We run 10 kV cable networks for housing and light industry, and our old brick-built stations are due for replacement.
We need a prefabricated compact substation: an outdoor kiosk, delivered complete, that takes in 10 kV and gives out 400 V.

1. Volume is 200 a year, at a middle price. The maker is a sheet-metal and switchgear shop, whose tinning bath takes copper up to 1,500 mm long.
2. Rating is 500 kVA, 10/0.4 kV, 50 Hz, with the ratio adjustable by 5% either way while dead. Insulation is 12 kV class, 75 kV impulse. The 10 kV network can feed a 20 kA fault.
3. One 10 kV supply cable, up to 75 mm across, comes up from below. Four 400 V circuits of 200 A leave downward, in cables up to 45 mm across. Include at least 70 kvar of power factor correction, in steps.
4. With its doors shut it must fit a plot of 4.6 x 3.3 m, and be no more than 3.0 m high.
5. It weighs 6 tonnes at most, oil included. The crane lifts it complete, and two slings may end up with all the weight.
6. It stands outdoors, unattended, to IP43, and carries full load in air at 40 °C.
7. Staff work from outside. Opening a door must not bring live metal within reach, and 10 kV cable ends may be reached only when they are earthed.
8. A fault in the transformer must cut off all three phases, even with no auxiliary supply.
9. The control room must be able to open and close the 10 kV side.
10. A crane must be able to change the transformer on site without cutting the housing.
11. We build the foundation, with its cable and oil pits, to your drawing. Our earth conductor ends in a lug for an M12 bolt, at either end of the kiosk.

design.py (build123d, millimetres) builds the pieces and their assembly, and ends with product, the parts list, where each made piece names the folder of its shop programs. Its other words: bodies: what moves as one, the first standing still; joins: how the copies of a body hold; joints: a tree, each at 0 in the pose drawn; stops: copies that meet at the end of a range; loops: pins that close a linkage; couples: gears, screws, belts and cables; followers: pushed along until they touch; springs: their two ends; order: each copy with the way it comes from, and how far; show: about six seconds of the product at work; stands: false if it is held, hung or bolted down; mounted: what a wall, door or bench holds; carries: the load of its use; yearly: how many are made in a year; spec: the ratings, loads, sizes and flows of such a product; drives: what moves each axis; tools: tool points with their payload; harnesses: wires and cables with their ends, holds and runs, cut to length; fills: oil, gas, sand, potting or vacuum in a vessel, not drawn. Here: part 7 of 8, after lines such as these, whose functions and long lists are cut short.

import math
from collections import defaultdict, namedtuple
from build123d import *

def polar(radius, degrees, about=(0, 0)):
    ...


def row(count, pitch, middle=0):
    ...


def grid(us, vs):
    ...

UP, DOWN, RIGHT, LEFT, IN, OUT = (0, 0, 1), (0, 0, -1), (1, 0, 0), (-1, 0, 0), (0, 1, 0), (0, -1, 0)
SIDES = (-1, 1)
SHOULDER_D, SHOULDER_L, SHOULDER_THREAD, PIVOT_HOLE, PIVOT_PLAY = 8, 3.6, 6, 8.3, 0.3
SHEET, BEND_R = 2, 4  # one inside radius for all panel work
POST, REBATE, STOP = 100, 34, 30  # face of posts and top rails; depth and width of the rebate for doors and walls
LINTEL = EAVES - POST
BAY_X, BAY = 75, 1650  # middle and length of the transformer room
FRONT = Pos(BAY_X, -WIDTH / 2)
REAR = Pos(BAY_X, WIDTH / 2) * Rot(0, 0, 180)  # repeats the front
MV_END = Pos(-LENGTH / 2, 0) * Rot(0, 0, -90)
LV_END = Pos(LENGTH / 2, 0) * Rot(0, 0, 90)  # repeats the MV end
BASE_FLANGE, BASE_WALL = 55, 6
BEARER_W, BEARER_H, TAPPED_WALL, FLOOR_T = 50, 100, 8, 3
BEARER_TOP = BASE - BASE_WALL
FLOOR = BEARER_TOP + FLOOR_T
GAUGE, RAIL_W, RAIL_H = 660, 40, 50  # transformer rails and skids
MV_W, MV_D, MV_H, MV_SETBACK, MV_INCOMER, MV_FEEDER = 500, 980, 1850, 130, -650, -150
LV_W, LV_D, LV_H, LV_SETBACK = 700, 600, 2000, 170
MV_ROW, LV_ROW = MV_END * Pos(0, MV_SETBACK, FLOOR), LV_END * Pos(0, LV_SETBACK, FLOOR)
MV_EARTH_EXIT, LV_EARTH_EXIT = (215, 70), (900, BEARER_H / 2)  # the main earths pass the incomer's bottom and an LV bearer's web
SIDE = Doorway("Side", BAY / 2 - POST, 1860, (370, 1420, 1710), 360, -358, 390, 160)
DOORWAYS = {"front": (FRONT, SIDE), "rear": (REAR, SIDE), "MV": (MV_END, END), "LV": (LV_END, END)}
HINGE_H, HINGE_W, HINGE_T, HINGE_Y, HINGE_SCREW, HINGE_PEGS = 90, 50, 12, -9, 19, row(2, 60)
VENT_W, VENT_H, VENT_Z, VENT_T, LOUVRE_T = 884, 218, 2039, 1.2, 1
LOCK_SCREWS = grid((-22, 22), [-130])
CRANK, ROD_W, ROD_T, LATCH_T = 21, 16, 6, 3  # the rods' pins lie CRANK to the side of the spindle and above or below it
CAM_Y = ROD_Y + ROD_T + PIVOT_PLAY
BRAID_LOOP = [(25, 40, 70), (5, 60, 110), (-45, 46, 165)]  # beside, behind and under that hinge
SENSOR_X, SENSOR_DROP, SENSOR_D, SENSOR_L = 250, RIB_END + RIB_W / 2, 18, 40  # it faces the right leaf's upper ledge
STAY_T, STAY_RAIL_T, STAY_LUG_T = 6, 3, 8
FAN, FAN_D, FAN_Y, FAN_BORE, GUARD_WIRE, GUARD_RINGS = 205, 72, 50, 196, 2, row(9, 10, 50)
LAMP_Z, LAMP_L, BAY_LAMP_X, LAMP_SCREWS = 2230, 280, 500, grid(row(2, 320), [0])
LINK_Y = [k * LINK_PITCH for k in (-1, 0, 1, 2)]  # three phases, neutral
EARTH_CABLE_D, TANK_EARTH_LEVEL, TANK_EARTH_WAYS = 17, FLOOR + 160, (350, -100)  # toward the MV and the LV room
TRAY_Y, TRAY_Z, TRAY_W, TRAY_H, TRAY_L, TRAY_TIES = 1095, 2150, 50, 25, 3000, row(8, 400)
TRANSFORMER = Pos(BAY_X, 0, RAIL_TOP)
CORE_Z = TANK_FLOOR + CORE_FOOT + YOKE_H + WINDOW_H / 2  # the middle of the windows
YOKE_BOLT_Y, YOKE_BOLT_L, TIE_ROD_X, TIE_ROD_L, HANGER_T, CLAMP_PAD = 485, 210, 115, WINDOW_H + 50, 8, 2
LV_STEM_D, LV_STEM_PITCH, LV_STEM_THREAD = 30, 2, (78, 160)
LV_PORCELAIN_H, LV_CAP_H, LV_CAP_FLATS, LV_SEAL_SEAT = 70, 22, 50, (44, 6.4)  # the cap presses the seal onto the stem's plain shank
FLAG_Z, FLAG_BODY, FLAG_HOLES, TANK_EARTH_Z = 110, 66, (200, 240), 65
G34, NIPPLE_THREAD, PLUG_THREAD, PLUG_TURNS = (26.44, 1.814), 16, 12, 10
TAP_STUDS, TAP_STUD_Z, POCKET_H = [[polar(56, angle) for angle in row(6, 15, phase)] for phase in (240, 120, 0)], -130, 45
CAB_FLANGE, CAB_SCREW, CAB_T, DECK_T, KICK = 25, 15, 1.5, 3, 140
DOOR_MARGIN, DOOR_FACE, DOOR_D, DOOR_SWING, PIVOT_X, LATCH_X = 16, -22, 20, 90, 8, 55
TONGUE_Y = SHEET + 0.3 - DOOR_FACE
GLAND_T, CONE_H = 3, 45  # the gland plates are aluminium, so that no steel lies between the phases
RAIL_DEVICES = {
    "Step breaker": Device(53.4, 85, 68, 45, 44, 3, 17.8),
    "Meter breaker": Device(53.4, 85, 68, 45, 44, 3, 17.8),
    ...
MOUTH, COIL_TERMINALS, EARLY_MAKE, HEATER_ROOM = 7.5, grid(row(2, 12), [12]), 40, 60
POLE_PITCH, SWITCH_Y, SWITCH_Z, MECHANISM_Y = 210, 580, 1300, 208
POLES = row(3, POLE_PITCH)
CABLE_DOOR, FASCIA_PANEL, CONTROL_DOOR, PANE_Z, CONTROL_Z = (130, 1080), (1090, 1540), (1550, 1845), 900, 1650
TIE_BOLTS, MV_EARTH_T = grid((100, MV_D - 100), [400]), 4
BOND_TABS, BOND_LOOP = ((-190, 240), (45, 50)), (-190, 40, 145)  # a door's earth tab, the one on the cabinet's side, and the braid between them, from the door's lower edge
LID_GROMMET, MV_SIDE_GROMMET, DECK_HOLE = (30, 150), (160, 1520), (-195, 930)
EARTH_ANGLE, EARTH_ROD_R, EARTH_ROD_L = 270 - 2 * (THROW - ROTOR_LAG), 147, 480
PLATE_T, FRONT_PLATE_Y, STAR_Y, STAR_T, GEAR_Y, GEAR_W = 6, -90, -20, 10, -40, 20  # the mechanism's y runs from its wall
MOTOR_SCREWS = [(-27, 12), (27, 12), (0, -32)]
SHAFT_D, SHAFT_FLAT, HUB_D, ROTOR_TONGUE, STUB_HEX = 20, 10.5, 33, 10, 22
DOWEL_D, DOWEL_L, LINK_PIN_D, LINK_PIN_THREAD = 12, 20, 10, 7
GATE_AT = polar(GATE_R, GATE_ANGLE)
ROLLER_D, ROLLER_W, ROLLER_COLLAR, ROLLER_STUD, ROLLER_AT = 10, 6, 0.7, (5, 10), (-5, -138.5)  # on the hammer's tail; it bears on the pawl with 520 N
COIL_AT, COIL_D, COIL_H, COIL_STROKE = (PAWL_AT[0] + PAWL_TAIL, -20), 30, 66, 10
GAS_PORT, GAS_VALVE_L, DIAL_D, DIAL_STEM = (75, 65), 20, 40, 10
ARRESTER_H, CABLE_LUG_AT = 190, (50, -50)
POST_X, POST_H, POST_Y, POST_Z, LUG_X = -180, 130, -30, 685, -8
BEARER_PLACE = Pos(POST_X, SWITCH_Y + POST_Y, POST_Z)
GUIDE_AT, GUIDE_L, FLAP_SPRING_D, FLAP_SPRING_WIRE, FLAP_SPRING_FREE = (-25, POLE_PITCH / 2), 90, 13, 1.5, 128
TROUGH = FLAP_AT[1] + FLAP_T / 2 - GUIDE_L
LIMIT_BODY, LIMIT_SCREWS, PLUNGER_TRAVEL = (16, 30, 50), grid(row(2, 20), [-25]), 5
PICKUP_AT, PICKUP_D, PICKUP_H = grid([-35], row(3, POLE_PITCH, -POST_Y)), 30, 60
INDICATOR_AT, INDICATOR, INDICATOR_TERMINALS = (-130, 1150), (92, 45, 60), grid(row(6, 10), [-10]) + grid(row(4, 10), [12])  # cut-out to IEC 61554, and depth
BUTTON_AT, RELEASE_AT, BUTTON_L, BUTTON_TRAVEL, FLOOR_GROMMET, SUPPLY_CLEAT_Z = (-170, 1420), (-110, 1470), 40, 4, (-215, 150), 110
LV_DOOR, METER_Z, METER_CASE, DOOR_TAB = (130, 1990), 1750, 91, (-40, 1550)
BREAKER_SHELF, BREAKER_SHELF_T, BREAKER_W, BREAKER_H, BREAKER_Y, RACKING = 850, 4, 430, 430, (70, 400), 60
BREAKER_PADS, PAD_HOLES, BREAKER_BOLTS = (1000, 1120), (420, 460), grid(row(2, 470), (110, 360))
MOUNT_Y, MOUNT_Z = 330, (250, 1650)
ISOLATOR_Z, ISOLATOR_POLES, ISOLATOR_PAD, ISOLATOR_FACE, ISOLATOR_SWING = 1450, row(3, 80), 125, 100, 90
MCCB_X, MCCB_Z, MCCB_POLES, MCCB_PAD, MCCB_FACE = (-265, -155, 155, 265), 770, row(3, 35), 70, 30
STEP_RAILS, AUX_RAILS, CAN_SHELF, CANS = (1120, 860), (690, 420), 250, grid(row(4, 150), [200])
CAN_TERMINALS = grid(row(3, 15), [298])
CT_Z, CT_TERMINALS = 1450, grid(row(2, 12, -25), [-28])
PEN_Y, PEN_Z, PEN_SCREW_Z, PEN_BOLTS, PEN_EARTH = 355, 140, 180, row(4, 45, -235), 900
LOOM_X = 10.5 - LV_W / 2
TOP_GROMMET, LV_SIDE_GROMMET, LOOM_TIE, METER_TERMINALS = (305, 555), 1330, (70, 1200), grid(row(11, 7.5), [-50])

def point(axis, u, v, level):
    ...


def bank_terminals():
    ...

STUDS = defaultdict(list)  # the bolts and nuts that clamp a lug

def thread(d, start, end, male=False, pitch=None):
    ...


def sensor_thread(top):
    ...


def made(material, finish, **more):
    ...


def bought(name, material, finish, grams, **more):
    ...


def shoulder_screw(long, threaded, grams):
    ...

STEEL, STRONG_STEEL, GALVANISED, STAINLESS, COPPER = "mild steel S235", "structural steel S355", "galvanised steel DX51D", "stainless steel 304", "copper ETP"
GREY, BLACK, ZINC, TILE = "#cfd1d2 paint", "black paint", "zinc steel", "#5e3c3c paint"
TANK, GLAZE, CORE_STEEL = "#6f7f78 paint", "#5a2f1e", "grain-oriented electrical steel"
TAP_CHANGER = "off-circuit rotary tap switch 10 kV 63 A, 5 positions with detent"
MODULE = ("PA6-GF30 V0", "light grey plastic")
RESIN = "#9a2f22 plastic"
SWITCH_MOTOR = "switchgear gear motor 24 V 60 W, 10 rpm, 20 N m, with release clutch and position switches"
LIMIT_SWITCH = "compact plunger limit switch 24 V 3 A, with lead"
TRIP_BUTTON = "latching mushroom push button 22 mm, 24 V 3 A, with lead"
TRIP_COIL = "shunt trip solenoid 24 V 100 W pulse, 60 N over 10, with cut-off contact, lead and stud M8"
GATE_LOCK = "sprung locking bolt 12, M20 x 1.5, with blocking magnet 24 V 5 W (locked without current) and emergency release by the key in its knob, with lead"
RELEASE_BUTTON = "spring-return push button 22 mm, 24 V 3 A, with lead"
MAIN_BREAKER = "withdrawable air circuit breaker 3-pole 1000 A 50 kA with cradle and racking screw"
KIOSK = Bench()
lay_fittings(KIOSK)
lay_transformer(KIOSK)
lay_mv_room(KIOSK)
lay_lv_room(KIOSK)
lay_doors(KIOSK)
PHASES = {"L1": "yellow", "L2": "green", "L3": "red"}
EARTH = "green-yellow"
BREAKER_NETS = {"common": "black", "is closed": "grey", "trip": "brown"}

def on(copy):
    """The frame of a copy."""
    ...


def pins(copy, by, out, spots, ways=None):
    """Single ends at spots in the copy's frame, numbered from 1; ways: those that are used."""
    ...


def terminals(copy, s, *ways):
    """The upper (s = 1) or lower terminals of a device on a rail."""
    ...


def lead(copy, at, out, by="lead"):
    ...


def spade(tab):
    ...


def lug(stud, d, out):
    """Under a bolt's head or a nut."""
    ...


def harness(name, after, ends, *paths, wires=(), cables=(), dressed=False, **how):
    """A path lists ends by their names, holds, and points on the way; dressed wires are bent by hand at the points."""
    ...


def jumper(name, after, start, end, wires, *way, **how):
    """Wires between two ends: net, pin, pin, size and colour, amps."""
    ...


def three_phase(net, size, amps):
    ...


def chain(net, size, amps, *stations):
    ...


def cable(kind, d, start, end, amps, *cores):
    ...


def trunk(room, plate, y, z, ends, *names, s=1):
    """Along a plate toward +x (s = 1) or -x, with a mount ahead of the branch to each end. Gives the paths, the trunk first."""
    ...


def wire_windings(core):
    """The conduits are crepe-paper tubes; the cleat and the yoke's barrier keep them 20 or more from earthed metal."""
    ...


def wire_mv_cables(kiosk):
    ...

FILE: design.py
def wire_earths():
    heavy, mv = [("PE", 1, 1, f"120 mm2 {EARTH}")], KIOSK.at(MV_ROW)
    for k, (name, u, side) in enumerate((("incomer", MV_INCOMER, "MV outer side-1"), ("feeder", MV_FEEDER, "MV feeder side-1")), 1):
        cabinet, rod = mv.at(Pos(u, 0)), lead(f"Earth rod-{k}", (0, EARTH_ROD_L / 2, 0), IN, "solder")
        way = [*cabinet.spots(*[(*DECK_HOLE, z) for z in row(2, -140, SWITCH_Z)]), *[cabinet.hold(side, (12 - MV_W / 2, DECK_HOLE[1], z), UP) for z in (1100, 750)]]
        if name == "incomer":
            way += [cabinet.spot(20 - MV_W / 2, DECK_HOLE[1], 600), *[cabinet.hold("MV incomer back-1", (x, MV_D - 10, 560), RIGHT) for x in (-100, 110)], cabinet.spot(232, TIE_BOLTS[1][0], 560)]
        jumper(f"Switch earth {k}", "Twin grommet-1", rod, lug(STUDS[f"{name} earth"][1], 12, UP), heavy, *way, dressed=True)
    shaft, turn = lead("Earthing shaft-1", (0, 310, -SHAFT_D / 2), (0, *polar(1, 210)), "solder"), on("Earthing shaft-1").tie("Earthing shaft-1", (0, 240, -SHAFT_D / 2 - 5), IN)
    jumper("Earthing braid", "Twin grommet-1", shaft, lug(STUDS["feeder earth"][0], 12, UP), [("PE", 1, 1, f"25 mm2 {EARTH} flex")], turn)
    (mv_terminal, lv_terminal), (head, nut), level = STUDS["earth terminal"], STUDS["tank earth"], BEARER_TOP - BEARER_H + LV_EARTH_EXIT[1]
    way = mv.at(Pos(MV_INCOMER, 0)).spots(*[(*MV_EARTH_EXIT, z) for z in (200, level - FLOOR - 10)])
    way += [KIOSK.at(MV_END).hold("End channel-1", (x, BASE_WALL + 10, level), RIGHT) for x in row(3, 450, 250)]
    jumper("MV main earth", STUDS["MV incomer feet"][-1], lug(STUDS["incomer earth"][0], 12, DOWN), lug(mv_terminal, 12, IN), heavy, *way)
    way = [{"by": name, "at": on(name).spot(0, 0, panel / 2), "along": along} for name, panel, along in (("Gland grommet-1", GLAND_T, DOWN), ("Bearer grommet-1", TAPPED_WALL, RIGHT))]
    jumper("LV main earth", STUDS["LV feeder feet"][-1], lug(STUDS["earth bar"][-1], 10, RIGHT), lug(lv_terminal, 12, OUT), heavy, *way)
    mv_wall, lv_wall = ({"by": name, "at": on(name).spot(0, 0, 1), "along": RIGHT} for name in ("Earth grommet-1", "Earth grommet-2"))
    way = [*KIOSK.at(TRANSFORMER).spots((-200, -250, 60), (-GAUGE / 2, 200, 30), (-500, TANK_EARTH_WAYS[0] - 30, 40)), mv_wall, mv.spot(-TANK_EARTH_WAYS[0], MV_D - 70, TANK_EARTH_LEVEL - FLOOR)]
    jumper("MV tank earth", STUDS["MV feeder feet"][-1], lug(nut, 12, LEFT), lug(STUDS["feeder earth"][1], 12, DOWN), heavy, *way)
    way = [KIOSK.at(TRANSFORMER).spot(450, -GAUGE / 2, TANK_EARTH_Z), lv_wall]
    jumper("LV tank earth", "@LV board", lug(head, 12, RIGHT), lug(STUDS["earth bar"][-2], 10, LEFT), heavy, *way)
    for name, (face, doorway) in DOORWAYS.items():
        for s, hand in zip(SIDES, ("left", "right")):
            post, leaf_screw = STUDS[f"{name} {hand} door"]
            round_the_stop = KIOSK.at(face).spots(*[(s * (doorway.half + x), y, doorway.hinges[1] - drop) for x, y, drop in BRAID_LOOP])
            jumper(f"Braid of {name} {hand} door", post, lug(post, 8, DOWN), lug(leaf_screw, 5, UP), [("PE", 1, 1, f"6 mm2 {EARTH} flex")], *round_the_stop)
    for (name, u), (kind, span) in grid((("incomer", MV_INCOMER), ("feeder", MV_FEEDER)), (("cable", CABLE_DOOR), ("control", CONTROL_DOOR))):
        door = f"{name} {kind} door"
        jumper(f"Braid of {door}", f"@{door}", *map(spade, STUDS[door]), [("PE", 1, 1, f"6 mm2 {EARTH} flex")], mv.at(Pos(u, 0, span[0])).spot(*BOND_LOOP))


def wire_capacitors(cabinet):
    count = len(CANS)
    for (net, k, _, size, amps), x in zip(three_phase("bank", 16, 28.5), MCCB_POLES):
        fork, ways = {"at": cabinet.spot(x, MOUNT_Y - MCCB_FACE - 10 * k, ISOLATOR_Z - 175), "along": UP}, range(count * (k - 1) + 1, count * k + 1)
        pole, steps = pins("Bank breaker-1", "ferrule", OUT, bank_terminals(), ways), {f"step {n}": terminals(f"Step breaker-{n}", 1, k) for n in range(1, count + 1)}
        wires = [(net, f"pole.{way}", f"{step}.{k}", size, amps) for way, step in zip(ways, steps)]
        harness(f"Capacitor feed {k}", "Capacitor-4", {"pole": pole, **steps}, ["pole", fork], *[[fork, step] for step in steps], wires=wires)
    for k in range(1, count + 1):
        can = pins(f"Capacitor-{k}", "ferrule", OUT, [(x, -20, z) for x, z in CAN_TERMINALS])
        jumper(f"Step feed {k}", "Capacitor-4", terminals(f"Step breaker-{k}", -1), terminals(f"Contactor-{k}", 1), three_phase(f"step {k}", 10, 28.5), cover="ties")
        jumper(f"Capacitor leads {k}", "Capacitor-4", terminals(f"Contactor-{k}", -1), can, three_phase(f"capacitor {k}", 10, 28.5), cover="ties")


def wire_auxiliaries(room):
    plate, y, last, (upper, lower) = "Incomer plate-1", MOUNT_Y - 7.5, "Twin grommet-3", AUX_RAILS
    for (net, k, _, size, amps), stud, x, u in zip(three_phase("LV", 10, 2), STUDS["tail"][1::2], LINK_Y, row(3, 30)):
        way = [room.spot(x + 65, PAD_HOLES[1], 960), room.hold("Breaker shelf-1", (u, 380, BREAKER_SHELF - 9), IN)]
        jumper(f"Auxiliary feed {k}", last, lug(stud, 12, room.way(RIGHT)), terminals("Auxiliary fuses-1", 1, k), [(net, 1, k, size, amps)], *way, cover="sleeve")

    above = {"control in": terminals("Control breaker-3", 1), "meters": terminals("Meter breaker-1", -1), "fuses": terminals("Auxiliary fuses-1", -1), "surge": terminals("Surge protector-1", -1)}
    below = {"control": terminals("Control breaker-3", -1), "supply": terminals("Power supply-1", -1), "battery": terminals("Backup battery-1", -1), "relay": terminals("Fan relay-1", -1), "strip": terminals("Terminal strip-3", -1)}
    rings = {name: lug(stud, 10, room.way(OUT)) for name, stud in zip(("N", "PE"), STUDS["earth bar"][2:])}
    high, low = trunk(room, plate, y, (upper + lower) / 2 + 10, above, *above), trunk(room, plate, y, lower - 135, below, *below)
    foot, head = (room.hold(plate, (-260, y, z), UP) for z in (lower - 80, lower + 80))
    wires = [(net, f"fuses.{k}", f"{name}.{k}", size, amps) for name, mm2, load in (("surge", 10, 0), ("meters", 6, 2)) for net, k, _, size, amps in three_phase("auxiliary", mm2, load)]
    wires += [("auxiliary L1", "meters.1", "control in.1", "6 mm2 yellow", 1.5), ("N", "N.1", "control in.2", "6 mm2 blue", 1.5), ("PE", "PE.1", "surge.4", f"10 mm2 {EARTH}")]
    wires += chain("L", "1.5 mm2 brown", 1.5, "strip.7", "control.1", "supply.1", "relay.1") + chain("control N", "1.5 mm2 blue", 1.5, "strip.8", "control.2", "supply.2", "strip.2", "relay.2", "strip.5")
    wires += chain("fans", "1.5 mm2 black", 0.3, "strip.1", "relay.3", "strip.4") + chain("PE", f"1.5 mm2 {EARTH}", 0, "strip.9", "PE.1", "strip.3", "supply.3", "strip.6")
    wires += chain("+24V", "1.5 mm2 red", 5, "battery.1", "strip.10", "relay.4") + chain("0V", "1.5 mm2 black", 5, "battery.2", "strip.11") + chain("trip", "1.5 mm2 white", 0.01, "relay.5", "strip.12")
    harness("Auxiliary loom", last, {**above, **below, **rings}, *[[name, foot] for name in rings], [foot, head, high[0][0]], [foot, low[0][0]], *high, *low, wires=wires, cover="sleeve")
    jumper("Charger leads", last, terminals("Power supply-1", 1, 1, 2), terminals("Backup battery-1", 1), [("charge", 1, 1, "1.5 mm2 red", 5), ("0V", 2, 2, "1.5 mm2 black", 5)], cover="twisted")


def wire_meters(room):
    side, y, deck, z = LOOM_X, MOUNT_Y - 8, BREAKER_SHELF + BREAKER_H + 8, LV_SIDE_GROMMET
    ends = {"breaker": terminals("Meter breaker-1", 1), **{name: lug(stud, 10, room.way(OUT)) for name, stud in zip(("N", "PE"), STUDS["earth bar"])}}
    paths, hinges = [], []
    for name, meter, u, panel, door, tab, ways in (("incomer", "Panel meter", 0, "LV inner side-1", "LV incomer door-1", 1, 10), ("feeder", "Voltmeter", LV_W, "LV inner side-3", "LV cabinet door-1", 2, 4), ("capacitor", "Step controller", -LV_W, "LV outer side-2", "LV cabinet door-2", 3, 10)):
        ends[meter] = pins(f"{meter}-1", "ferrule", OUT, [(x, -METER_CASE / 2, depth) for x, depth in METER_TERMINALS], range(1, ways + 1))
        ends[f"door {tab}"] = spade(*STUDS[f"LV {name} door"])
        hinges.append(room.hold(panel, (u + side, LOOM_TIE[0] + 20, z), IN) if u > 0 else room.tie(panel, (u + side, *LOOM_TIE), UP))
        near, far = room.hold(door, (u - 260, DOOR_FACE + 10, 1480), UP), room.hold(door, (u - 170, DOOR_FACE + 10, 1580), RIGHT)
        for station in (near, far, ends[meter], ends[f"door {tab}"]):  # the loom goes in ahead of the inner covers, and onto each door once that hangs
            station["after"] = f"@LV {name} door"
        paths += [[hinges[-1], room.spot(u - 270, 60, 1340), near, far, meter], [far, f"door {tab}"]]
    foot, head = (room.hold("Incomer plate-1", (-310, y, height), UP) for height in (300, 680))
    corner, fork = room.hold("LV inner side-1", (side, 200, 790), IN), room.hold("LV inner side-1", (side, 35, 1000), UP)
    cradle = [room.hold("Breaker cradle-1", (x - 80, 140, deck), RIGHT) for x in LINK_Y[:3]]
    paths += [[name, room.spot(x, MOUNT_Y - 30, PEN_Z + 50), foot] for name, x in zip(("N", "PE"), PEN_BOLTS)]
    paths += [[foot, head, corner, fork, hinges[0]], ["breaker", corner], [fork, room.spot(-290, 140, deck - 80), *cradle]]
    for k, mount in enumerate(cradle, 1):
        ends[f"CT{k}"] = pins(f"Current transformer-{k}", "ferrule", DOWN, [(*at, 0) for at in CT_TERMINALS])
        paths.append([mount, f"CT{k}"])
    coils = {f"coil {k}": pins(f"Contactor-{k}", "ferrule", OUT, [(x, -RAIL_DEVICES["Contactor"].high / 2, depth) for x, depth in COIL_TERMINALS]) for k in range(len(CANS), 0, -1)}
    steps = trunk(room, "Capacitor plate-1", y, STEP_RAILS[1] - 130, coils, *coils, s=-1)
    drop = [room.hold("Capacitor plate-1", (-430, y, height), UP) for height in (1220, 850)]
    paths.append([cradle[-1], *room.spots((300, LV_D / 2, z), (395, LV_D / 2 - 10, z), (LV_W + side + 3, 150, z)), hinges[1]])
    paths.append([fork, *room.spots((-280, 230, z - 50), (-310, LV_D / 2, z), (-390, LV_D / 2, z)), *drop, steps[0][0]])
    paths += [*steps, [steps[0][-1], room.hold("LV outer side-2", (side - LV_W, 200, 850), UP), hinges[2]]]
    wires = [wire for net, k, _, size, amps in three_phase("meter", 1.5, 0.3) for wire in chain(net, size, amps, f"Voltmeter.{k}", f"Panel meter.{k}", f"breaker.{k}", f"Step controller.{k}")]
    wires += chain("N", "1.5 mm2 blue", 0.3, "Voltmeter.4", "Panel meter.4", "N.1", *[f"{coil}.2" for coil in coils], "Step controller.4")
    wires += [("PE", "PE.1", f"door {k}.1", f"1.5 mm2 {EARTH}") for k in (1, 2, 3)]
    wires += [(f"coil {k}", f"Step controller.{6 + k}", f"coil {k}.1", "1.5 mm2 black", 0.1) for k in range(1, len(CANS) + 1)]
    loops = [("CT1.1", "Panel meter.5"), ("Panel meter.6", "Step controller.5"), ("Step controller.6", "CT1.2"), ("CT2.1", "Panel meter.7"), ("Panel meter.8", "CT2.2"), ("CT3.1", "Panel meter.9"), ("Panel meter.10", "CT3.2")]
    wires += [(f"current {k}", a, b, "2.5 mm2 grey", 3.6) for k, (a, b) in enumerate(loops, 1)]
    harness("Meter loom", "@LV board", {**ends, **coils}, *paths, wires=wires, cover="spiral")


def wire_controls():
    cabinet, y, (deep, z), last = KIOSK.at(MV_ROW * Pos(MV_INCOMER, 0)), MECHANISM_Y - 8, MV_SIDE_GROMMET, "Twin grommet-1"
    ends = {"breaker": terminals("Control breaker-1", -1), "terminal": terminals("Remote terminal-1", -1, *range(1, 19)), "strip": terminals("Terminal strip-1", -1, *range(1, 7), 11, 12)}
    paths = trunk(cabinet, "Mechanism wall-1", y, z, ends, *ends)
    wires = [("+24V", "strip.1", "breaker.1", "1.5 mm2 red", 5), ("0V", "strip.2", "breaker.2", "1.5 mm2 black", 5)]
    for k, (panel, u, way) in enumerate((("MV outer side-1", 0, paths[0][:1]), ("MV feeder side-1", MV_W, [paths[0][-1], *cabinet.spots((220, deep, z), (285, deep, z))])), 1):
        ends[f"motor {k}"] = pins(f"Switch motor-{k}", "lead", LEFT, [(-150, *polar(4, angle, (-30, -25))) for angle in row(6, 60)])
        ends[f"gate {k}"] = lead(f"Gate lock-{k}", (*polar(20, 150), 40), (*polar(1, 150), 0))
        ends[f"block {k}"] = pins(f"Live indicator-{k}", "ferrule", DOWN, [(*at, -INDICATOR[2]) for at in INDICATOR_TERMINALS], range(7, 11))
        fork = cabinet.hold(panel, (u + 9 - MV_W / 2, 82, SWITCH_Z + 50), UP)
        paths += [[*way, fork], *[[fork, f"{end} {k}"] for end in ("motor", "gate", "block")]]
        for n, net in enumerate(("close", "open", "common", "is closed", "is open", "is earthed"), 1):
            wires.append((f"switch {k} {net}", f"terminal.{6 * k + n - 3}", f"motor {k}.{n}", *(("1.5 mm2 red", 2.5) if n < 3 else ("0.75 mm2 white", 0.01))))
        ends[f"release {k}"] = lead(f"Release button body-{k}", (0, 0, -BUTTON_L), DOWN)
        paths.append([fork, f"release {k}"])
        gate = (("free", f"block {k}.9", f"release {k}.1"), ("+", f"release {k}.2", f"gate {k}.1"), ("-", f"block {k}.10", f"gate {k}.2"))
        wires += [(f"gate {k} {net}", a, b, "0.75 mm2 white", 0.2) for net, a, b in gate]
    feeder, (x, grommet_y), floor = cabinet.at(Pos(MV_W, 0)), FLOOR_GROMMET, FASCIA_PANEL[0]
    ends.update(button=lead("Trip button body-1", (0, 0, -BUTTON_L), DOWN), fuses=lead("Limit switch-1", (0, -LIMIT_BODY[1] / 2, -58), OUT), coil=lead("Trip coil-1", (-COIL_D / 2, 0, 12), LEFT))
    over, *under = (feeder.hold(panel, (6 - MV_W / 2, grommet_y - 20, height), UP) for height in (floor + 110, floor - 110, POST_Z + 80))
    trough = feeder.at(BEARER_PLACE).hold("Fuse bearer-1", (-35, -POLE_PITCH - 30, TROUGH + 4), IN)
    paths += [[fork, "button"], [fork, over, *feeder.spots(*[(x, grommet_y - 6, floor + dz) for dz in (25, -20)]), *under, trough, "fuses"]]
    paths.append([over, feeder.hold("Mechanism wall-2", (-100, grommet_y - 30, floor + SHEET + 4), RIGHT), "coil"])
    wires += [(f"fuses {n}", f"terminal.{16 + n}", f"fuses.{n}", "0.75 mm2 white", 0.01) for n in (1, 2)]
    wires += chain("control +", "1 mm2 red", 0.5, "strip.11", "block 1.7", "block 2.7", "button.1") + chain("control -", "1 mm2 black", 0.5, "strip.12", "block 1.8", "block 2.8", "coil.2")
    wires += chain("trip", "1 mm2 white", 0.01, "button.2", "strip.3", "terminal.16", "coil.1")
    wires += [(f"main breaker {net}", f"strip.{3 + n}", f"terminal.{n}", "0.75 mm2 white", 0.5) for n, net in enumerate(BREAKER_NETS, 1)]
    harness("Control loom", last, ends, *paths, wires=wires, cover="spiral")
    ends = {"breaker": terminals("Control breaker-1", 1), "terminal": terminals("Remote terminal-1", 1, 1, 2), "strip": terminals("Terminal strip-1", 1, 11, 12)}
    wires = chain("control +", "1.5 mm2 red", 5, "terminal.1", "breaker.1", "strip.11") + chain("control -", "1.5 mm2 black", 5, "terminal.2", "breaker.2", "strip.12")
    harness("Terminal supply", last, ends, *trunk(cabinet, "Mechanism wall-1", y + 3, CONTROL_Z + 120, ends, *ends), wires=wires, cover="spiral")
    jumper("Heater loom", last, terminals("Terminal strip-2", -1, 1, 2), terminals("Control breaker-2", -1), [("L", 1, 1, "1.5 mm2 brown", 0.3), ("control N", 2, 2, "1.5 mm2 blue", 0.3)], cover="twisted")
    jumper("Heater leads", last, terminals("Control breaker-2", 1), terminals("Heater-1", 1), [("heater L", 1, 1, "1.5 mm2 brown", 0.3), ("heater N", 2, 2, "1.5 mm2 blue", 0.3)], cover="twisted")


def wire_indicators():
    wall, (x, y), floor = 6.5 - MV_W / 2, FLOOR_GROMMET, FASCIA_PANEL[0]
    for k, (u, panel, sensor) in enumerate(((MV_INCOMER, "MV outer side-1", "Voltage pickup"), (MV_FEEDER, "MV feeder side-1", "Post insulator")), 1):
        cabinet = KIOSK.at(MV_ROW * Pos(u, 0))
        bearer = cabinet.at(BEARER_PLACE)
        ends = {"lamps": pins(f"Live indicator-{k}", "ferrule", DOWN, [(*at, -INDICATOR[2]) for at in INDICATOR_TERMINALS], range(1, 7))}
        ends.update({phase: lead(f"{sensor}-{n}", (0, -PICKUP_D / 2 if k == 1 else -26, 10), OUT) for n, phase in enumerate(PHASES, 1)})
        if k == 1:
            mounts = [cabinet.hold(panel, (wall, SWITCH_Y + pole - 110, POST_Z + 60), IN) for pole in POLES]
        else:
            mounts = [bearer.hold("Fuse bearer-1", (-12, pole - 55, TROUGH - DECK_T - 4.5), IN) for pole in POLES]
        rise = [cabinet.hold(panel, (wall, y + 15, z), UP) for z in (POST_Z + 140, floor - 120)]
        way = [*mounts[::-1], *rise, *cabinet.spots((x, y + 4, floor - 20), (x, y + 4, floor + 30)), "lamps"]
        cables = [cable("2x0.25 screened cable", 4, "lamps", phase, 0.001, (f"live {k} {phase}", 2 * n - 1, 1, colour), ("PE", 2 * n, 2, EARTH)) for n, (phase, colour) in enumerate(PHASES.items(), 1)]
        harness(f"Indicator leads {k}", f"Gas gauge-{k}", ends, way, *zip(mounts, PHASES), cables=cables, cover="ties")


def wire_services(kiosk):
    board, incomer, feeder = kiosk.at(LV_ROW), kiosk.at(MV_ROW * Pos(MV_INCOMER, 0)), kiosk.at(MV_ROW * Pos(MV_FEEDER, 0))
    ties, (mv_wall, lv_wall), rail = [kiosk.tie("Cable tray-1", (x, TRAY_Y, TRAY_Z + (12 if x < TRAY_TIES[-1] else 4)), RIGHT) for x in TRAY_TIES], row(2, BAY, BAY_X), LINTEL + SHEET + 4
    ends = {"strip": terminals("Terminal strip-3", 1), "relay": terminals("Fan relay-1", 1, 2, 3, 4), "oil": lead("Thermometer pocket-1", (0, 0, POCKET_H), UP)}
    ends.update({"terminal": terminals("Remote terminal-1", 1, *range(3, 21)), "controls": terminals("Terminal strip-1", 1, *range(1, 7)), "heater": terminals("Terminal strip-2", 1, 1, 2, 3)})
    ends["main breaker"] = lead("Breaker cradle-1", (BREAKER_W / 2, BREAKER_Y[1] - 20, 60), RIGHT)
    ends.update({f"lamp {k}": lead(f"Lamp-{k}", (LAMP_L / 2, 0, 20), RIGHT) for k in (1, 2, 3)})
    ends.update({f"fan {k}": lead(f"Fan frame-{k}", (FAN / 2 - 1, 0, FAN_D / 2), RIGHT) for k in (1, 2)})
    ends.update({f"sensor {k}": lead(f"Door sensor-{k}", (0, 0, SENSOR_L), UP) for k in (1, 2, 3, 4)})

    def on_wall(copy, x, *ys):
        return [kiosk.hold(copy, (x, y, LAMP_Z), IN) for y in ys]

    def on_rail(face, copy, *xs):
        return [kiosk.at(face).hold(copy, (x, REBATE / 2, rail), RIGHT) for x in xs]

    start, fork = board.hold("Incomer plate-1", (250, MOUNT_Y - 11, 680), UP), {"at": incomer.spot(*LID_GROMMET, MV_H - 25), "along": UP}
    corner = [board.hold("LV inner side-2", (LV_W / 2 - 13, 570, z), UP) for z in row(3, 350, 1350)]
    top = [board.hold("LV top-1", (x, TOP_GROMMET[1], LV_H + 11), RIGHT) for x in (600, 900)]
    paths = [["strip", start], ["relay", start], [start, board.spot(270, MOUNT_Y + 30, 822), *corner, *board.spots((*TOP_GROMMET, LV_H - 80), (*TOP_GROMMET, LV_H + 30)), *top, ties[6]], ties]
    paths += [[ties[0], kiosk.spot(-TRAY_L / 2 - 50, TRAY_Y, TRAY_Z + 15), *incomer.spots((LID_GROMMET[0] - 150, LID_GROMMET[1], MV_H + 170), (*LID_GROMMET, MV_H + 50)), fork, "terminal"], [fork, "controls"]]
    lids = [cabinet.hold("MV lid-1", (-180, 260, MV_H + 6), RIGHT) for cabinet in (incomer, feeder)]
    paths.append([ties[0], *lids, *feeder.spots((*LID_GROMMET, MV_H + 50), (*LID_GROMMET, MV_H - 30)), "heater"])
    paths.append([ties[0], *on_rail(MV_END, "End top rail-1", -950, -600, -250, 120), "sensor 3"])
    paths.append([ties[7], *on_rail(LV_END, "End top rail-2", 950, 660, 380), "sensor 4"])
    paths.append([ties[1], *on_wall("MV partition-1", mv_wall - 5, 900, 500), "lamp 1"])
    paths.append([ties[2], *on_wall("MV partition-1", mv_wall + 4, 900), "lamp 2"])
    paths.append([ties[6], *on_wall("LV partition-1", lv_wall + 5, 900, 500), "lamp 3"])
    approaches = ([ties[5], *on_wall("LV partition-1", lv_wall - 5, *row(5, -450)), *on_rail(FRONT, "Long top rail-1", 650)], [ties[2]])
    for k, (face, approach) in enumerate(zip((kiosk.at(FRONT), kiosk.at(REAR)), approaches), 1):
        beside, under = face.hold(f"Header-{k}", (550, SHEET + 7.5, VENT_Z), UP), face.hold(f"Header-{k}", (330, SHEET + 7.5, SIDE.top + 35), RIGHT)
        paths += [[*approach, beside, under, f"fan {k}"], [under, f"sensor {k}"]]
    paths += [[ties[4], *kiosk.spots((TRAY_TIES[4] - 70, TRAY_Y - 5, TRAY_Z + 2 * TRAY_H), (TRAY_TIES[4] - 100, TRAY_Y - 70, TRAY_Z + 2 * TRAY_H)), "oil"], [corner[0], "main breaker"]]
    mains = (("control N", 2, "blue"), ("PE", 3, EARTH))
    cables = [cable("3x0.75 cable", 6.5, "strip", f"fan {k}", 0.3, *[(net, 3 * k - 3 + n, n, colour) for net, n, colour in (("fans", 1, "brown"), *mains)]) for k in (1, 2)]
    cables.append(cable("3x0.75 cable", 6.5, "strip", "heater", 0.3, *[(net, 6 + n, n, colour) for net, n, colour in (("L", 1, "brown"), *mains)]))
    cables.append(cable("3x2.5 cable", 9.5, "strip", "controls", 5, ("+24V", 10, 1, "red"), ("0V", 11, 2, "black"), ("trip", 12, 3, "white")))
    cables.append(cable("3x0.75 cable", 6.5, "controls", "main breaker", 0.5, *[(f"main breaker {net}", 3 + n, n, colour) for n, (net, colour) in enumerate(BREAKER_NETS.items(), 1)]))
    cables.append(cable("3x0.25 screened cable", 4.5, "relay", "oil", 0.001, *[(f"Pt100 {n}", n + 1, n, colour) for n, colour in enumerate(("white", "red", "brown"), 1)]))
    for k in (1, 2, 3, 4):
        cables.append(cable("3x0.25 screened cable", 4.5, "terminal", f"sensor {k}", 0.02, *[(f"door {k} {net}", 3 * k - 1 + n, n, colour) for n, (net, colour) in enumerate((("+", "brown"), ("-", "blue"), ("shut", "black")), 1)]))
    for k in (1, 2, 3):
        cables.append(cable("2x0.75 cable", 6, "terminal", f"lamp {k}", 0.35, (f"lamp {k} +", 13 + 2 * k, 1, "red"), (f"lamp {k} -", 14 + 2 * k, 2, "black")))
    harness("Service cables", "Lamp-3", ends, *paths, cables=cables, cover="ties")


wire_windings(KIOSK.at(TRANSFORMER * Pos(0, 0, CORE_Z)))
wire_mv_cables(KIOSK)
wire_earths()
wire_capacitors(KIOSK.at(LV_ROW * Pos(-LV_W, 0)))
wire_auxiliaries(KIOSK.at(LV_ROW))
wire_meters(KIOSK.at(LV_ROW))
wire_controls()
wire_indicators()
wire_services(KIOSK)

PIECES = {
    "Shoulder screw": shoulder_screw(SHOULDER_L, SHOULDER_THREAD, 6),
    "Stay pivot": shoulder_screw(STAY_T + 2 * PIVOT_PLAY, STAY_LUG_T, 8),
    "Long channel": made(STEEL, BLACK),
    "End channel": made(STEEL, BLACK),
    "Nut plate": made(STEEL, BLACK),
    "MV bearer": made(STEEL, BLACK),
    "Rail bearer": made(STEEL, BLACK),
    "LV bearer": made(STEEL, BLACK),
    "MV floor": made(STEEL, BLACK),
    "Bay floor": made(STEEL, BLACK),
    "Floor mesh": bought("woven stainless wire mesh, aperture 0.9, 500 x 1220", STAINLESS, "#3a3c3e", 550),
    "LV floor": made(STEEL, BLACK),
    "Manhole cover": made(STEEL, GREY),
    "Transformer rail": made(STEEL, BLACK),
    "Pin sleeve": made(STEEL, BLACK),
    "Lifting pin": made("alloy steel 42CrMo4", "#c8281e paint"),
    "Keeper pin": bought("slotted spring pin 10 x 70, ISO 8752", "stainless spring steel 301", "steel", 27),
    "Anchor bracket": made(STEEL, "#3a342c paint"),
    "Earth lug": made(COPPER, "tin"),
    "Lifting label": made("aluminium 5052-H32", "white paint"),
    "Earth label": made("aluminium 5052-H32", "#d88a70 paint"),
    "Hazard sign": made(STAINLESS, "stainless steel"),
    "End room plate": made(STAINLESS, "stainless steel"),
    "Side room plate": made(STAINLESS, "stainless steel"),
    "Corner post": made(STEEL, GREY),
    "Mirrored corner post": made(STEEL, GREY),
    "Left door post": made(STEEL, GREY),
    "Right door post": made(STEEL, GREY),
    "Long top rail": made(STEEL, GREY),
    "End top rail": made(STEEL, GREY, threads=[sensor_thread(0)]),
    "End sill": made(STEEL, GREY),
    "Side sill": made(STEEL, GREY),
    "Header": made(STEEL, GREY, threads=[sensor_thread(SIDE.top)]),
    "Header louvre": made("steel DC01", GREY),
    "Insect mesh": bought("flanged insect screen of woven stainless wire, aperture 0.9, 920 x 254 x 12", STAINLESS, "#3a3c3e", 220),
    "Drip strip": made(STEEL, GREY),
    "Fan bracket": made(STEEL, GREY),
    "Fan frame": bought("axial fan with external-rotor motor, 205 x 205 x 72, 230 V 65 W, 600 m3/h, with finger guard", "die-cast aluminium", BLACK, 1300),
    "Fan rotor": bought("axial fan with external-rotor motor, 205 x 205 x 72, 230 V 65 W, 600 m3/h, with finger guard", "steel", BLACK, 600),
    "MV wall": made(STEEL, GREY),
    "LV wall": made(STEEL, GREY),
    "MV liner": made(GALVANISED, ZINC),
    "LV liner": made(GALVANISED, ZINC),
    "MV wall insulation": made("foam", "#d9c98a plastic"),
    "LV wall insulation": made("foam", "#d9c98a plastic"),
    "MV partition": made(STEEL, GREY),
    "Arc duct": made(STEEL, GREY),
    "LV partition": made(STEEL, GREY),
    "Screen": made(STEEL, "yellow paint"),
    "Lamp": bought("LED room lamp 24 V 8 W, 280 long", "PC", "white plastic", 450),
    "Cable tray": bought("perforated cable tray 50 x 25, 3 m", STEEL, GREY, 2200),
    "Tray bracket": made(STEEL, GREY),
    "Cable bracket": made(STEEL, GREY),
    "Door sensor": bought("inductive proximity sensor M18 x 1 with lock nut, 24 V 0.3 W, 5 mm", "brass C360", "nickel", 60, threads=[thread(SENSOR_D, (0, 0, 0), (0, 0, -SHEET), True, 1)]),
    "Twin grommet": bought("rubber grommet, hole 40, cable 24, panel 4", "rubber EPDM", "black rubber", 16),
    "Grommet": bought("rubber grommet, hole 40, cable 24", "rubber EPDM", "black rubber", 14),
    "Floor grommet": bought("rubber grommet, hole 40, cable 24, panel 2", "rubber EPDM", "black rubber", 14),
    "Deck grommet": bought("rubber grommet, hole 40, cable 24, panel 6", "rubber EPDM", "black rubber", 18),
    "Bearer grommet": bought("rubber grommet, hole 40, cable 17, panel 8", "rubber EPDM", "black rubber", 20),
    "Earth grommet": bought("rubber grommet, hole 40, cable 17", "rubber EPDM", "black rubber", 17),
    "End left leaf": made(STEEL, GREY),
    "End right leaf": made(STEEL, GREY),
    "Side left leaf": made(STEEL, GREY),
    "Side right leaf": made(STEEL, GREY),
    "End leaf ledge": made(STEEL, GREY),
    "Side leaf ledge": made(STEEL, GREY),
    "End leaf stile": made(STEEL, GREY),
    "Side leaf stile": made(STEEL, GREY),
    "Door louvre": made("steel DC01", GREY),
    "Filter mat": bought("filter mat G3, 440 x 258 x 10", "foam", "black", 30),
    "End door seal": bought("self-adhesive EPDM sponge strip 14 x 6, 8.6 m", "foam", "black rubber", 110),
    "Side door seal": bought("self-adhesive EPDM sponge strip 14 x 6, 6.4 m", "foam", "black rubber", 80),
    "End astragal seal": bought("self-adhesive EPDM sponge strip 14 x 6, 2 m", "foam", "black rubber", 26),
    "Side astragal seal": bought("self-adhesive EPDM sponge strip 14 x 6, 1.7 m", "foam", "black rubber", 22),
    "Hinge frame half": bought("rear-fixed enclosure hinge 90 x 50", "zinc", BLACK, 170, threads=[thread(8, (HINGE_SCREW, 0, 0), (HINGE_SCREW, -10, 0))]),
    "Hinge leaf half": bought("rear-fixed enclosure hinge 90 x 50", "zinc", BLACK, 150, threads=[thread(8, (-HINGE_SCREW, 0, 0), (-HINGE_SCREW, -10, 0))]),
    "Lock case": bought("swing-handle enclosure lock 84 x 178, keyed", "zinc", "chrome", 650, threads=[thread(6, (x, 0, z), (x, -10, z)) for x, z in LOCK_SCREWS]),
    "Lock spindle": bought("swing-handle enclosure lock 84 x 178, keyed", "zinc", "chrome", 110, threads=[thread(6, (0, CAM_Y + LATCH_T - 0.2, 0), (0, CAM_Y - 10, 0))]),
    "Lock handle": bought("swing-handle enclosure lock 84 x 178, keyed", "zinc", "chrome", 200),
    "Lock cam": made(STRONG_STEEL, ZINC),
    "Lower lock rod": made(STRONG_STEEL, ZINC),
    "End lock rod": made(STRONG_STEEL, ZINC),
    "Side lock rod": made(STRONG_STEEL, ZINC),
    "Rod guide": made(STEEL, GREY),
    "Shoot bolt barrel": bought("weld-on shoot bolt 125 x 38 with a leaf spring as friction brake", STEEL, ZINC, 190),
    "Shoot bolt": bought("weld-on shoot bolt 125 x 38 with a leaf spring as friction brake", STEEL, ZINC, 90),
    "Stay rail": made(STEEL, GREY),
    "Stay": made(STEEL, ZINC),
    "Stay lug": made(STEEL, GREY),
    "Key tag": bought("key pouch 165 x 165", "PP", "white plastic", 25),
    "Tag tie": bought("releasable tie 3.6 x 300", "PA6", "white plastic", 2),
    "Eave beam": made(STEEL, GREY),
    "Gable": made(STEEL, GREY),
    "Ceiling": made("steel DC01", GREY),
    "Truss": made(STEEL, GREY),
    "Purlin": made(STEEL, GREY),
    "Roof insulation": made("foam", "#d9c98a plastic"),
    "Weld nut": bought("flanged weld nut M10, ISO 21670", STEEL, "steel", 18, threads=[thread(10, (0, 0, 0), (0, 0, 10))]),
    "Middle wave sheet": made(GALVANISED, TILE),
    "Outer wave sheet": made(GALVANISED, TILE),
    "Ridge cap": made(GALVANISED, TILE),
    "Right verge": made(STEEL, GREY),
    "Left verge": made(STEEL, GREY),
    "Verge cap": made(STEEL, GREY),
    "Apex cap": made(STEEL, GREY),
    "Lifting strap": made(STEEL, "#a9abac paint"),
    "Batten": made("pine", "pine"),
    "Batten plate": made(STEEL, "white paint"),
    "Skid": made(STEEL, TANK),
    "Tank floor": made(STEEL, TANK),
    "Tank skirt": made(STEEL, TANK),
    "Drain skirt": made(STEEL, TANK),
    "Long fin wall": made(STEEL, TANK),
    "Short fin wall": made(STEEL, TANK),
    "Tank rim": made(STEEL, TANK),
    "Gasket stop": made(STEEL, TANK),
    "Tank gasket": made("rubber NBR", "black rubber"),
    "Tank cover": made(STEEL, TANK),
    "Cover lug": made(STEEL, TANK),
    "Core hanger": made(STEEL, TANK),
    "Hanger web": made(STEEL, TANK),
    "Core locator": made(STRONG_STEEL, TANK),
    "Lead cleat": made("densified wood", "beech"),
    "Yoke barrier": made("laminated pressboard", "#b08a55"),
    "Core foot": made("rubber NBR", "black rubber"),
    "Core yoke": made(CORE_STEEL, "steel"),
    "Outer limb": made(CORE_STEEL, "steel"),
    "Middle limb": made(CORE_STEEL, "steel"),
    "Yoke clamp": made(STEEL, "#8a3b2a paint"),
    "Yoke bolt": {"bought": f"ISO4017 M16x{YOKE_BOLT_L}"},
    "Tie rod": {"bought": f"ROD M12x{TIE_ROD_L}"},
    "Core tube": made("insulation winding", "#b08a55"),
    "LV winding": made("copper winding", "copper"),
    "Oil duct": bought("corrugated transformer board, 8 high, 520 wide, 0.82 m", "pressboard", "#b08a55", 600),
    "Barrier tube": made("insulation winding", "#b08a55"),
    "MV winding": made("copper winding", "copper"),
    "End ring": made("laminated pressboard", "#b08a55"),
    "Clamp insulation": made("pressboard", "#b08a55"),
    "Rating plate": made(STAINLESS, "stainless steel"),
    "Start lead": made(COPPER, "copper"),
    "Finish lead": made(COPPER, "copper"),
    "Coil lead A": made(COPPER, "copper"),
    "Coil lead B": made(COPPER, "copper"),
    "Coil lead C": made(COPPER, "copper"),
    "Star bar": made(COPPER, "copper"),
    "MV porcelain": made("porcelain", GLAZE),
    "Bushing gasket": made("rubber NBR", "black rubber"),
    "Bushing clamp": made(STAINLESS, "stainless steel"),
    "Bushing stud": bought("weld screw M10 x 45, head 22", STEEL, "steel", 34, threads=[thread(10, (0, 0, 6), (0, 0, 48), True)]),
    "MV stem": made("brass C360", "brass"),
    "MV stem seal": made("rubber NBR", "black rubber"),
    "MV bushing cap": made("brass C360", "brass"),
    "LV porcelain": made("porcelain", GLAZE),
    "LV lower porcelain": made("porcelain", GLAZE),
    "LV stem": made(COPPER, "copper", threads=[thread(LV_STEM_D, *[(0, 0, z) for z in LV_STEM_THREAD], True, LV_STEM_PITCH)]),
    "Stem seal": made("rubber NBR", "black rubber"),
    "LV bushing cap": made("brass C360", "brass", threads=[thread(LV_STEM_D, (0, 0, LV_SEAL_SEAT[1]), (0, 0, LV_CAP_H), pitch=LV_STEM_PITCH)]),
    "Stem nut": {"bought": "ISO4035 M30x2", "finish": "brass"},
    "Bushing flag": made(COPPER, "tin", threads=[thread(LV_STEM_D, (0, 0, FLAG_Z), (0, 0, FLAG_Z + 52), pitch=LV_STEM_PITCH)]),
    "Tap changer": bought(TAP_CHANGER, "phenolic laminate", "#7a4a25 plastic", 1500, threads=[thread(40, (0, 0, -2), (0, 0, 14), True, 1.5)]),
    "Tap changer knob": bought(TAP_CHANGER, "phenolic laminate", "red plastic", 300),

    "Tap changer nut": bought("lock nut M40 x 1.5, 55 across flats", "brass C360", "brass", 110, threads=[thread(40, (0, 0, 0), (0, 0, 10), pitch=1.5)]),
    "Relief valve": bought("transformer pressure relief valve 0.2 bar, M30 x 1.5", "brass C360", "red paint", 400, threads=[thread(30, (0, 0, 0), (0, 0, -12), True, 1.5)]),
    "Oil gauge": bought("float oil level indicator with filler cap, M30 x 1.5", "aluminium 6061-T6", "aluminium", 500, threads=[thread(30, (0, 0, 0), (0, 0, -12), True, 1.5)]),
    "Thermometer pocket": bought("thermometer pocket 120 with Pt100, M20 x 1.5", "brass C360", "brass", 250, threads=[thread(20, (0, 0, 0), (0, 0, -12), True, 1.5)]),
    "O-ring 21.2": bought("O-ring 21.2 x 2.65, NBR 70, ISO 3601", "rubber NBR", "black rubber", 1),
    "O-ring 31.5": bought("O-ring 31.5 x 2.65, NBR 70, ISO 3601", "rubber NBR", "black rubber", 1),
    "O-ring 47.5": bought("O-ring 47.5 x 2.65, NBR 70, ISO 3601", "rubber NBR", "black rubber", 1),
    "Drain nipple": made(STEEL, TANK),
    "Drain valve": bought("oil drain ball valve G3/4", "brass C360", "nickel", 260, threads=[thread(26.44, (0, 0, z), (0, 0, z + 14), pitch=1.814) for z in (0, 48)]),
    "Drain lever": bought("oil drain ball valve G3/4", STAINLESS, "red paint", 70),
    "Drain plug": bought("hexagon screw plug G3/4 with captive seal", "brass C360", "nickel", 110, threads=[thread(G34[0], (0, 0, 0), (0, 0, -PLUG_THREAD), True, G34[1])]),
    "Cabinet hinge pin": bought("weld-on cabinet hinge 12 x 60 with 90 degree stop", STEEL, GREY, 55),
    "Cabinet hinge eye": bought("weld-on cabinet hinge 12 x 60 with 90 degree stop", STEEL, GREY, 30),
    "Latch barrel": bought("quarter-turn latch 22 with key-locked wing knob", "zinc", "chrome", 45, threads=[thread(22, (0, 1, 0), (0, 18, 0), True, 1.5)]),
    "Latch knob": bought("quarter-turn latch 22 with key-locked wing knob", "zinc", BLACK, 45, threads=[thread(6, (0, TONGUE_Y + LATCH_T - 0.2, 0), (0, TONGUE_Y - 10, 0))]),
    "Latch nut": bought("thin nut M22 x 1.5, 27 across flats", STEEL, ZINC, 10, threads=[thread(22, (0, 0, 0), (0, 0, 5), pitch=1.5)]),
    "Latch tongue": made(STRONG_STEEL, ZINC),
    "Cable door tongue": made(STRONG_STEEL, ZINC),
    "DIN rail": bought("top-hat rail 35 x 7.5, EN 60715, 400 long", STEEL, ZINC, 140),
    "Step breaker": bought("circuit breaker 3-pole C40 400 V 25 kA", *MODULE, 204),
    "Meter breaker": bought("circuit breaker 3-pole C6 400 V", *MODULE, 204),
    "Auxiliary fuses": bought("fuse disconnector 3-pole 400 V with fuses 10 x 38 gG 25 A 100 kA", *MODULE, 200),
    "Fan relay": bought("temperature relay for Pt100, 230 V 3 W, fan and trip contacts", *MODULE, 190),
    "Control breaker": bought("control circuit breaker 2-pole C6 230 V", *MODULE, 140),
    "Contactor": bought("capacitor-duty contactor 3-pole 65 A AC-6b, 30 kvar at 400 V, with early-make contacts and damping resistors, coil 230 V", *MODULE, 680),
    "Power supply": bought("rail power supply 24 V 5 A 120 W", *MODULE, 432),
    "Backup battery": bought("rail UPS module 24 V 3.2 Ah, sealed lead, with charger and fuse", *MODULE, 3200),
    "Surge protector": bought("surge protector type 2 3-pole 40 kA", *MODULE, 284),
    "Remote terminal": bought("PLC module 24 V 6 W with fibre port, 16 in, 4 relay and 2 reversing motor outputs", *MODULE, 599),
    "Heater": bought("touch-safe PTC rail heater 230 V 50 W with thermostat and thermal fuse", "PA6-GF30 V0", "black plastic", 300),
    "Terminal strip": bought("rail terminal strip, 12 ways, 4 mm2 32 A", *MODULE, 110),
    "MV outer side": made(GALVANISED, ZINC),
    "MV incomer side": made(GALVANISED, ZINC),
    "MV feeder side": made(GALVANISED, ZINC),
    "MV incomer bottom": made(GALVANISED, ZINC),
    "MV gland plate": made("aluminium 5052-H32", "aluminium"),
    "MV cable grommet": bought("closed cone grommet, hole 100, cable 20 to 85, panel 3", "rubber EPDM", "black rubber", 65),
    "MV feeder bottom": made(GALVANISED, ZINC),
    "MV incomer back": made(GALVANISED, ZINC),
    "MV feeder back": made(GALVANISED, ZINC),
    "MV lid": made(GALVANISED, ZINC),
    "Switch deck": made(GALVANISED, ZINC),
    "Mechanism wall": made(GALVANISED, ZINC),
    "Mechanism cover": made(STEEL, GREY),
    "Feeder cover": made(STEEL, GREY),
    "Live indicator": bought("voltage indicator 12 kV with blocking contact 24 V 1 A, 96 x 48 with spring clips", "PC V0", "black plastic", 150),
    "Trip button body": bought(TRIP_BUTTON, "PA6-GF30 V0", "yellow plastic", 30, threads=[thread(22, (0, 0, 0), (0, 0, -BUTTON_L), True, 1.5)]),
    "Trip button": bought(TRIP_BUTTON, "PA6-GF30 V0", "red plastic", 15),
    "Release button body": bought(RELEASE_BUTTON, "PC V0", "black plastic", 25, threads=[thread(22, (0, 0, 0), (0, 0, -BUTTON_L), True, 1.5)]),
    "Release button": bought(RELEASE_BUTTON, "PC V0", "blue plastic", 4),
    "Cable door": made(STEEL, GREY),
    "Door pane": bought("toughened glass pane 190 x 130 x 6", "glass", "clear", 370),
    "Control door": made(STEEL, GREY),
    "Upper shell": made("cast epoxy", RESIN),
    "Lower shell": made("cast epoxy", RESIN),
    "Upper contact": made(COPPER, "silver"),
    "Lower contact": made(COPPER, "silver"),
    "Earth contact": made(COPPER, "silver"),
    "Earth rod": made(COPPER, "copper"),
    "Switch blade": made("copper CuCr1Zr", "silver"),
    "Arc magnet": bought("samarium-cobalt disc magnet 12 x 4", "magnet SmCo", "nickel", 4),
    "Arcing tip": made("tungsten-copper contact", "#9a7d6e"),
    "Jaw spring": made("stainless spring steel 301", "steel"),
    "Switch rotor": made("cast epoxy", RESIN),
    "Front stub": made(STAINLESS, "stainless steel"),
    "Rear stub": made(STAINLESS, "stainless steel"),
    "Bearing inner ring": {"bought": "BEARING 6005"},
    "Bearing outer ring": {"bought": "BEARING 6005"},
    "Shaft seal": bought("gas-tight rotary seal 25 x 35 x 7", "rubber EPDM", "black rubber", 6),
    "MV busbar": made(COPPER, "tin"),
    "Mechanism back plate": made(STEEL, ZINC),
    "Mechanism front plate": made(STEEL, ZINC, threads=[thread(20, *[tuple(point("Y", *GATE_AT, y)) for y in (-PLATE_T, 0)], pitch=1.5)]),
    "Pillar": made(STEEL, ZINC),
    "Large bush": made("phosphor bronze", "bronze"),
    "Small bush": bought("bronze plain bush 20 x 23 x 6", "phosphor bronze", "bronze", 5),
    "Main shaft": made("steel C45", "blackened steel"),
    "Hand shaft": made("steel C45", "blackened steel"),
    "Main gear": made("alloy steel 42CrMo4", "blackened steel"),
    "Hand gear": made("alloy steel 42CrMo4", "blackened steel"),
    "Motor pinion": made("alloy steel 42CrMo4", "blackened steel"),
    "Switch motor": bought(SWITCH_MOTOR, "aluminium A380", BLACK, 1900, threads=[thread(6, (x, 0, z), (x, -14, z)) for x, z in MOTOR_SCREWS]),
    "Switch motor shaft": bought(SWITCH_MOTOR, "steel C45", "steel", 100),
    "Star cam": made("alloy steel 42CrMo4", "blackened steel"),
    "Stop pin": made(STEEL, ZINC),
    "Index lever": made("alloy steel 42CrMo4", "blackened steel"),
    "Lever post": made(STEEL, ZINC),
    "Index spring": made("spring steel", "blackened steel"),
    "Spring seat": made(STEEL, ZINC),
    "Gate disc": made(STRONG_STEEL, ZINC),
    "Gate lock": bought(GATE_LOCK, STEEL, ZINC, 480, threads=[thread(20, (0, 0, 0), (0, 0, -PLATE_T), True, 1.5)]),
    "Gate bolt": bought(GATE_LOCK, STAINLESS, "stainless steel", 220),
    "Dowel": bought("hardened dowel pin 12 m6 x 20, ISO 8734", "bearing steel 100Cr6", "steel", 18),
    "Link pin": bought("shoulder screw 10 x 6.6, M8 x 7, class 12.9, with locking patch", "steel, class 12.9", "blackened steel", 18, threads=[thread(8, (0, 0, 0), (0, 0, -LINK_PIN_THREAD), True)]),
    "Trip shaft": made(STRONG_STEEL, "blackened steel"),
    "Trip hammer": made("wear steel 450 HB", "blackened steel"),
    "Trip rod": made(STRONG_STEEL, ZINC),
    "Trip spring": made("spring steel", "blackened steel"),
    "Trip seat": made(STEEL, ZINC),
    "Trip pawl": made("alloy steel 42CrMo4", "blackened steel"),
    "Latch roller": bought("miniature needle cam follower 10 x 6, stud M5, with locking patch", "bearing steel 100Cr6", "steel", 6, threads=[thread(ROLLER_STUD[0], (0, 0, 0), (0, 0, -ROLLER_STUD[1]), True)]),
    "Pawl post": made(STEEL, ZINC),
    "Trip link": made(STEEL, ZINC),
    "Trip coil": bought(TRIP_COIL, STEEL, ZINC, 280, threads=[thread(8, (0, 0, 0), (0, 0, -14), True)]),
    "Coil plunger": bought(TRIP_COIL, STEEL, "steel", 55),
    "Interlock cam": made(STEEL, ZINC),
    "Interlock slide": made(STEEL, ZINC),
    "Door catch": made(STEEL, GREY),
    "Door ramp": made(STEEL, GREY),
    "Operating lever": made(STEEL, "#c8281e paint"),
    "Lever socket": made(STRONG_STEEL, "#c8281e paint"),
    "Lever clip": bought("snap-in pipe clip 25", "PA6", "grey plastic", 7),
    "Gas valve": bought("self-sealing SF6 filling valve DN4, M10 x 1", "brass C360", "brass", 55, threads=[thread(DIAL_STEM, (0, 0, GAS_VALVE_L - 10), (0, 0, GAS_VALVE_L), pitch=1)]),
    "Bursting disc": bought("bursting disc DN40 for SF6, 2.5 bar, vacuum-proof, welded in its holder", STAINLESS, "steel", 170),
    "Gas gauge": bought("SF6 density gauge 40, 0 to 1 bar, on an extension stem M10 x 1", STAINLESS, "stainless steel", 260, threads=[thread(DIAL_STEM, (0, 0, 0), (0, 0, -8), True, 1)]),
    "Cable terminal": made(COPPER, "silver"),
    "Insulator bearer": made(GALVANISED, ZINC),
    "Voltage pickup": bought("non-contact live-line pickup 12 kV with lead, 30 x 60, stud M6", "cast epoxy", RESIN, 80, threads=[thread(6, (0, 0, 0), (0, 0, -8), True)]),
    "Cleat bracket": made(GALVANISED, ZINC),
    "Fuse bearer": made(GALVANISED, ZINC),
    "Trip flap": made("GPO-3 laminate", "red plastic"),
    "Flap pin": bought("dowel pin 4 x 20, ISO 2338", STAINLESS, "steel", 2),
    "Flap spring": made("spring steel", "blackened steel"),
    "Guide screw": shoulder_screw(GUIDE_L, 9, 42),
    "Limit switch": bought(LIMIT_SWITCH, "zinc", "blue paint", 90, threads=[thread(4, (-LIMIT_BODY[0] / 2, y, z), (LIMIT_BODY[0] / 2, y, z)) for y, z in LIMIT_SCREWS]),
    "Limit plunger": bought(LIMIT_SWITCH, STAINLESS, "steel", 5),
    "MV earth bar": made(COPPER, "tin"),
    "Post insulator": bought("indoor post insulator 12 kV with capacitive tap and lead, 130 high, M10 inserts", "cast epoxy", RESIN, 750, threads=[thread(10, (0, 0, z), (0, 0, z + 22)) for z in (0, POST_H - 22)]),
    "Surge arrester": bought("metal-oxide surge arrester 17 kV 5 kA, M10 inserts", "cast epoxy", "grey plastic", 1300, threads=[thread(10, (0, 0, z), (0, 0, z + 22)) for z in (0, ARRESTER_H - 22)]),
    "Fuse terminal": made(COPPER, "silver"),
    "Fuse clip": made("beryllium copper", "silver", flexible=True),
    "Fuse barrier": made("GPO-3 laminate", "red plastic"),
    "MV fuse": bought("HV fuse link 12 kV 50 A, 292, with striker, DIN 43625", "porcelain", GLAZE, 1700),
    "Earthing shaft": made(STRONG_STEEL, ZINC),
    "Earthing rocker": made(STRONG_STEEL, ZINC),
    "Earthing coupler": made(STRONG_STEEL, ZINC),
    "Earthing knife": made("copper CuCr1Zr", "silver"),
    "Earthing bearing": made(STEEL, ZINC),  # welds on galvanised sheet are touched up with zinc paint
    "Earthing stop": made(STEEL, ZINC),
    "LV outer side": made(STEEL, GREY),
    "LV inner side": made(STEEL, GREY),
    "LV bottom": made(STEEL, GREY),
    "LV feeder bottom": made(STEEL, GREY),
    "LV gland plate": made("aluminium 5052-H32", "aluminium"),
    "LV cable grommet": bought("closed cone grommet, hole 63, cable 20 to 52, panel 3", "rubber EPDM", "black rubber", 35),
    "Gland grommet": bought("rubber grommet, hole 40, cable 17, panel 3", "rubber EPDM", "black rubber", 16),
    "Cleat rail": made(STEEL, GREY),
    "LV top": made(STEEL, GREY),
    "LV incomer top": made(STEEL, GREY),
    "LV back": made(STEEL, GREY),
    "LV incomer back": made(STEEL, GREY),
    "LV cabinet door": made(STEEL, GREY),
    "LV incomer door": made(STEEL, GREY),
    "Panel meter": bought("power analyser 96 x 96 with spring clips, 230 V 5 W", "PC V0", "black plastic", 300),
    "Voltmeter": bought("three-phase digital voltmeter 96 x 96 with spring clips, 230 V 3 W", "PC V0", "black plastic", 250),
    "Step controller": bought("power factor controller 96 x 96 with spring clips, 4 steps, 230 V 5 W", "PC V0", "black plastic", 350),
    "Earth tab": bought("weld-on earth tab 6.3 x 0.8", STEEL, "nickel", 1),
    "Feeder plate": made(STEEL, GREY),
    "Inner cover": made(STEEL, GREY),
    "Capacitor cover": made(STEEL, GREY),
    "Incomer cover": made(STEEL, GREY),
    "Cover bracket": made(STEEL, GREY),
    "Cover rail": made(STEEL, GREY),
    "Capacitor plate": made(STEEL, GREY),
    "Incomer plate": made(STEEL, GREY),
    "Breaker shelf": made(STEEL, GREY),
    "Capacitor shelf": made(STEEL, GREY),
    "Breaker cradle": bought(MAIN_BREAKER, "BMC", "grey plastic", 26000, threads=[thread(12, (x, y, z - BREAKER_SHELF), (x, y, z - BREAKER_SHELF - 15)) for x, y in grid(LINK_Y[:3], PAD_HOLES) for z in BREAKER_PADS] + [thread(10, (*at, 0), (*at, 15)) for at in BREAKER_BOLTS]),
    "Main breaker": bought(MAIN_BREAKER, "BMC", "dark grey plastic", 42000),
    "LV busbar": made(COPPER, "tin"),
    "Capacitor busbar": made(COPPER, "tin"),
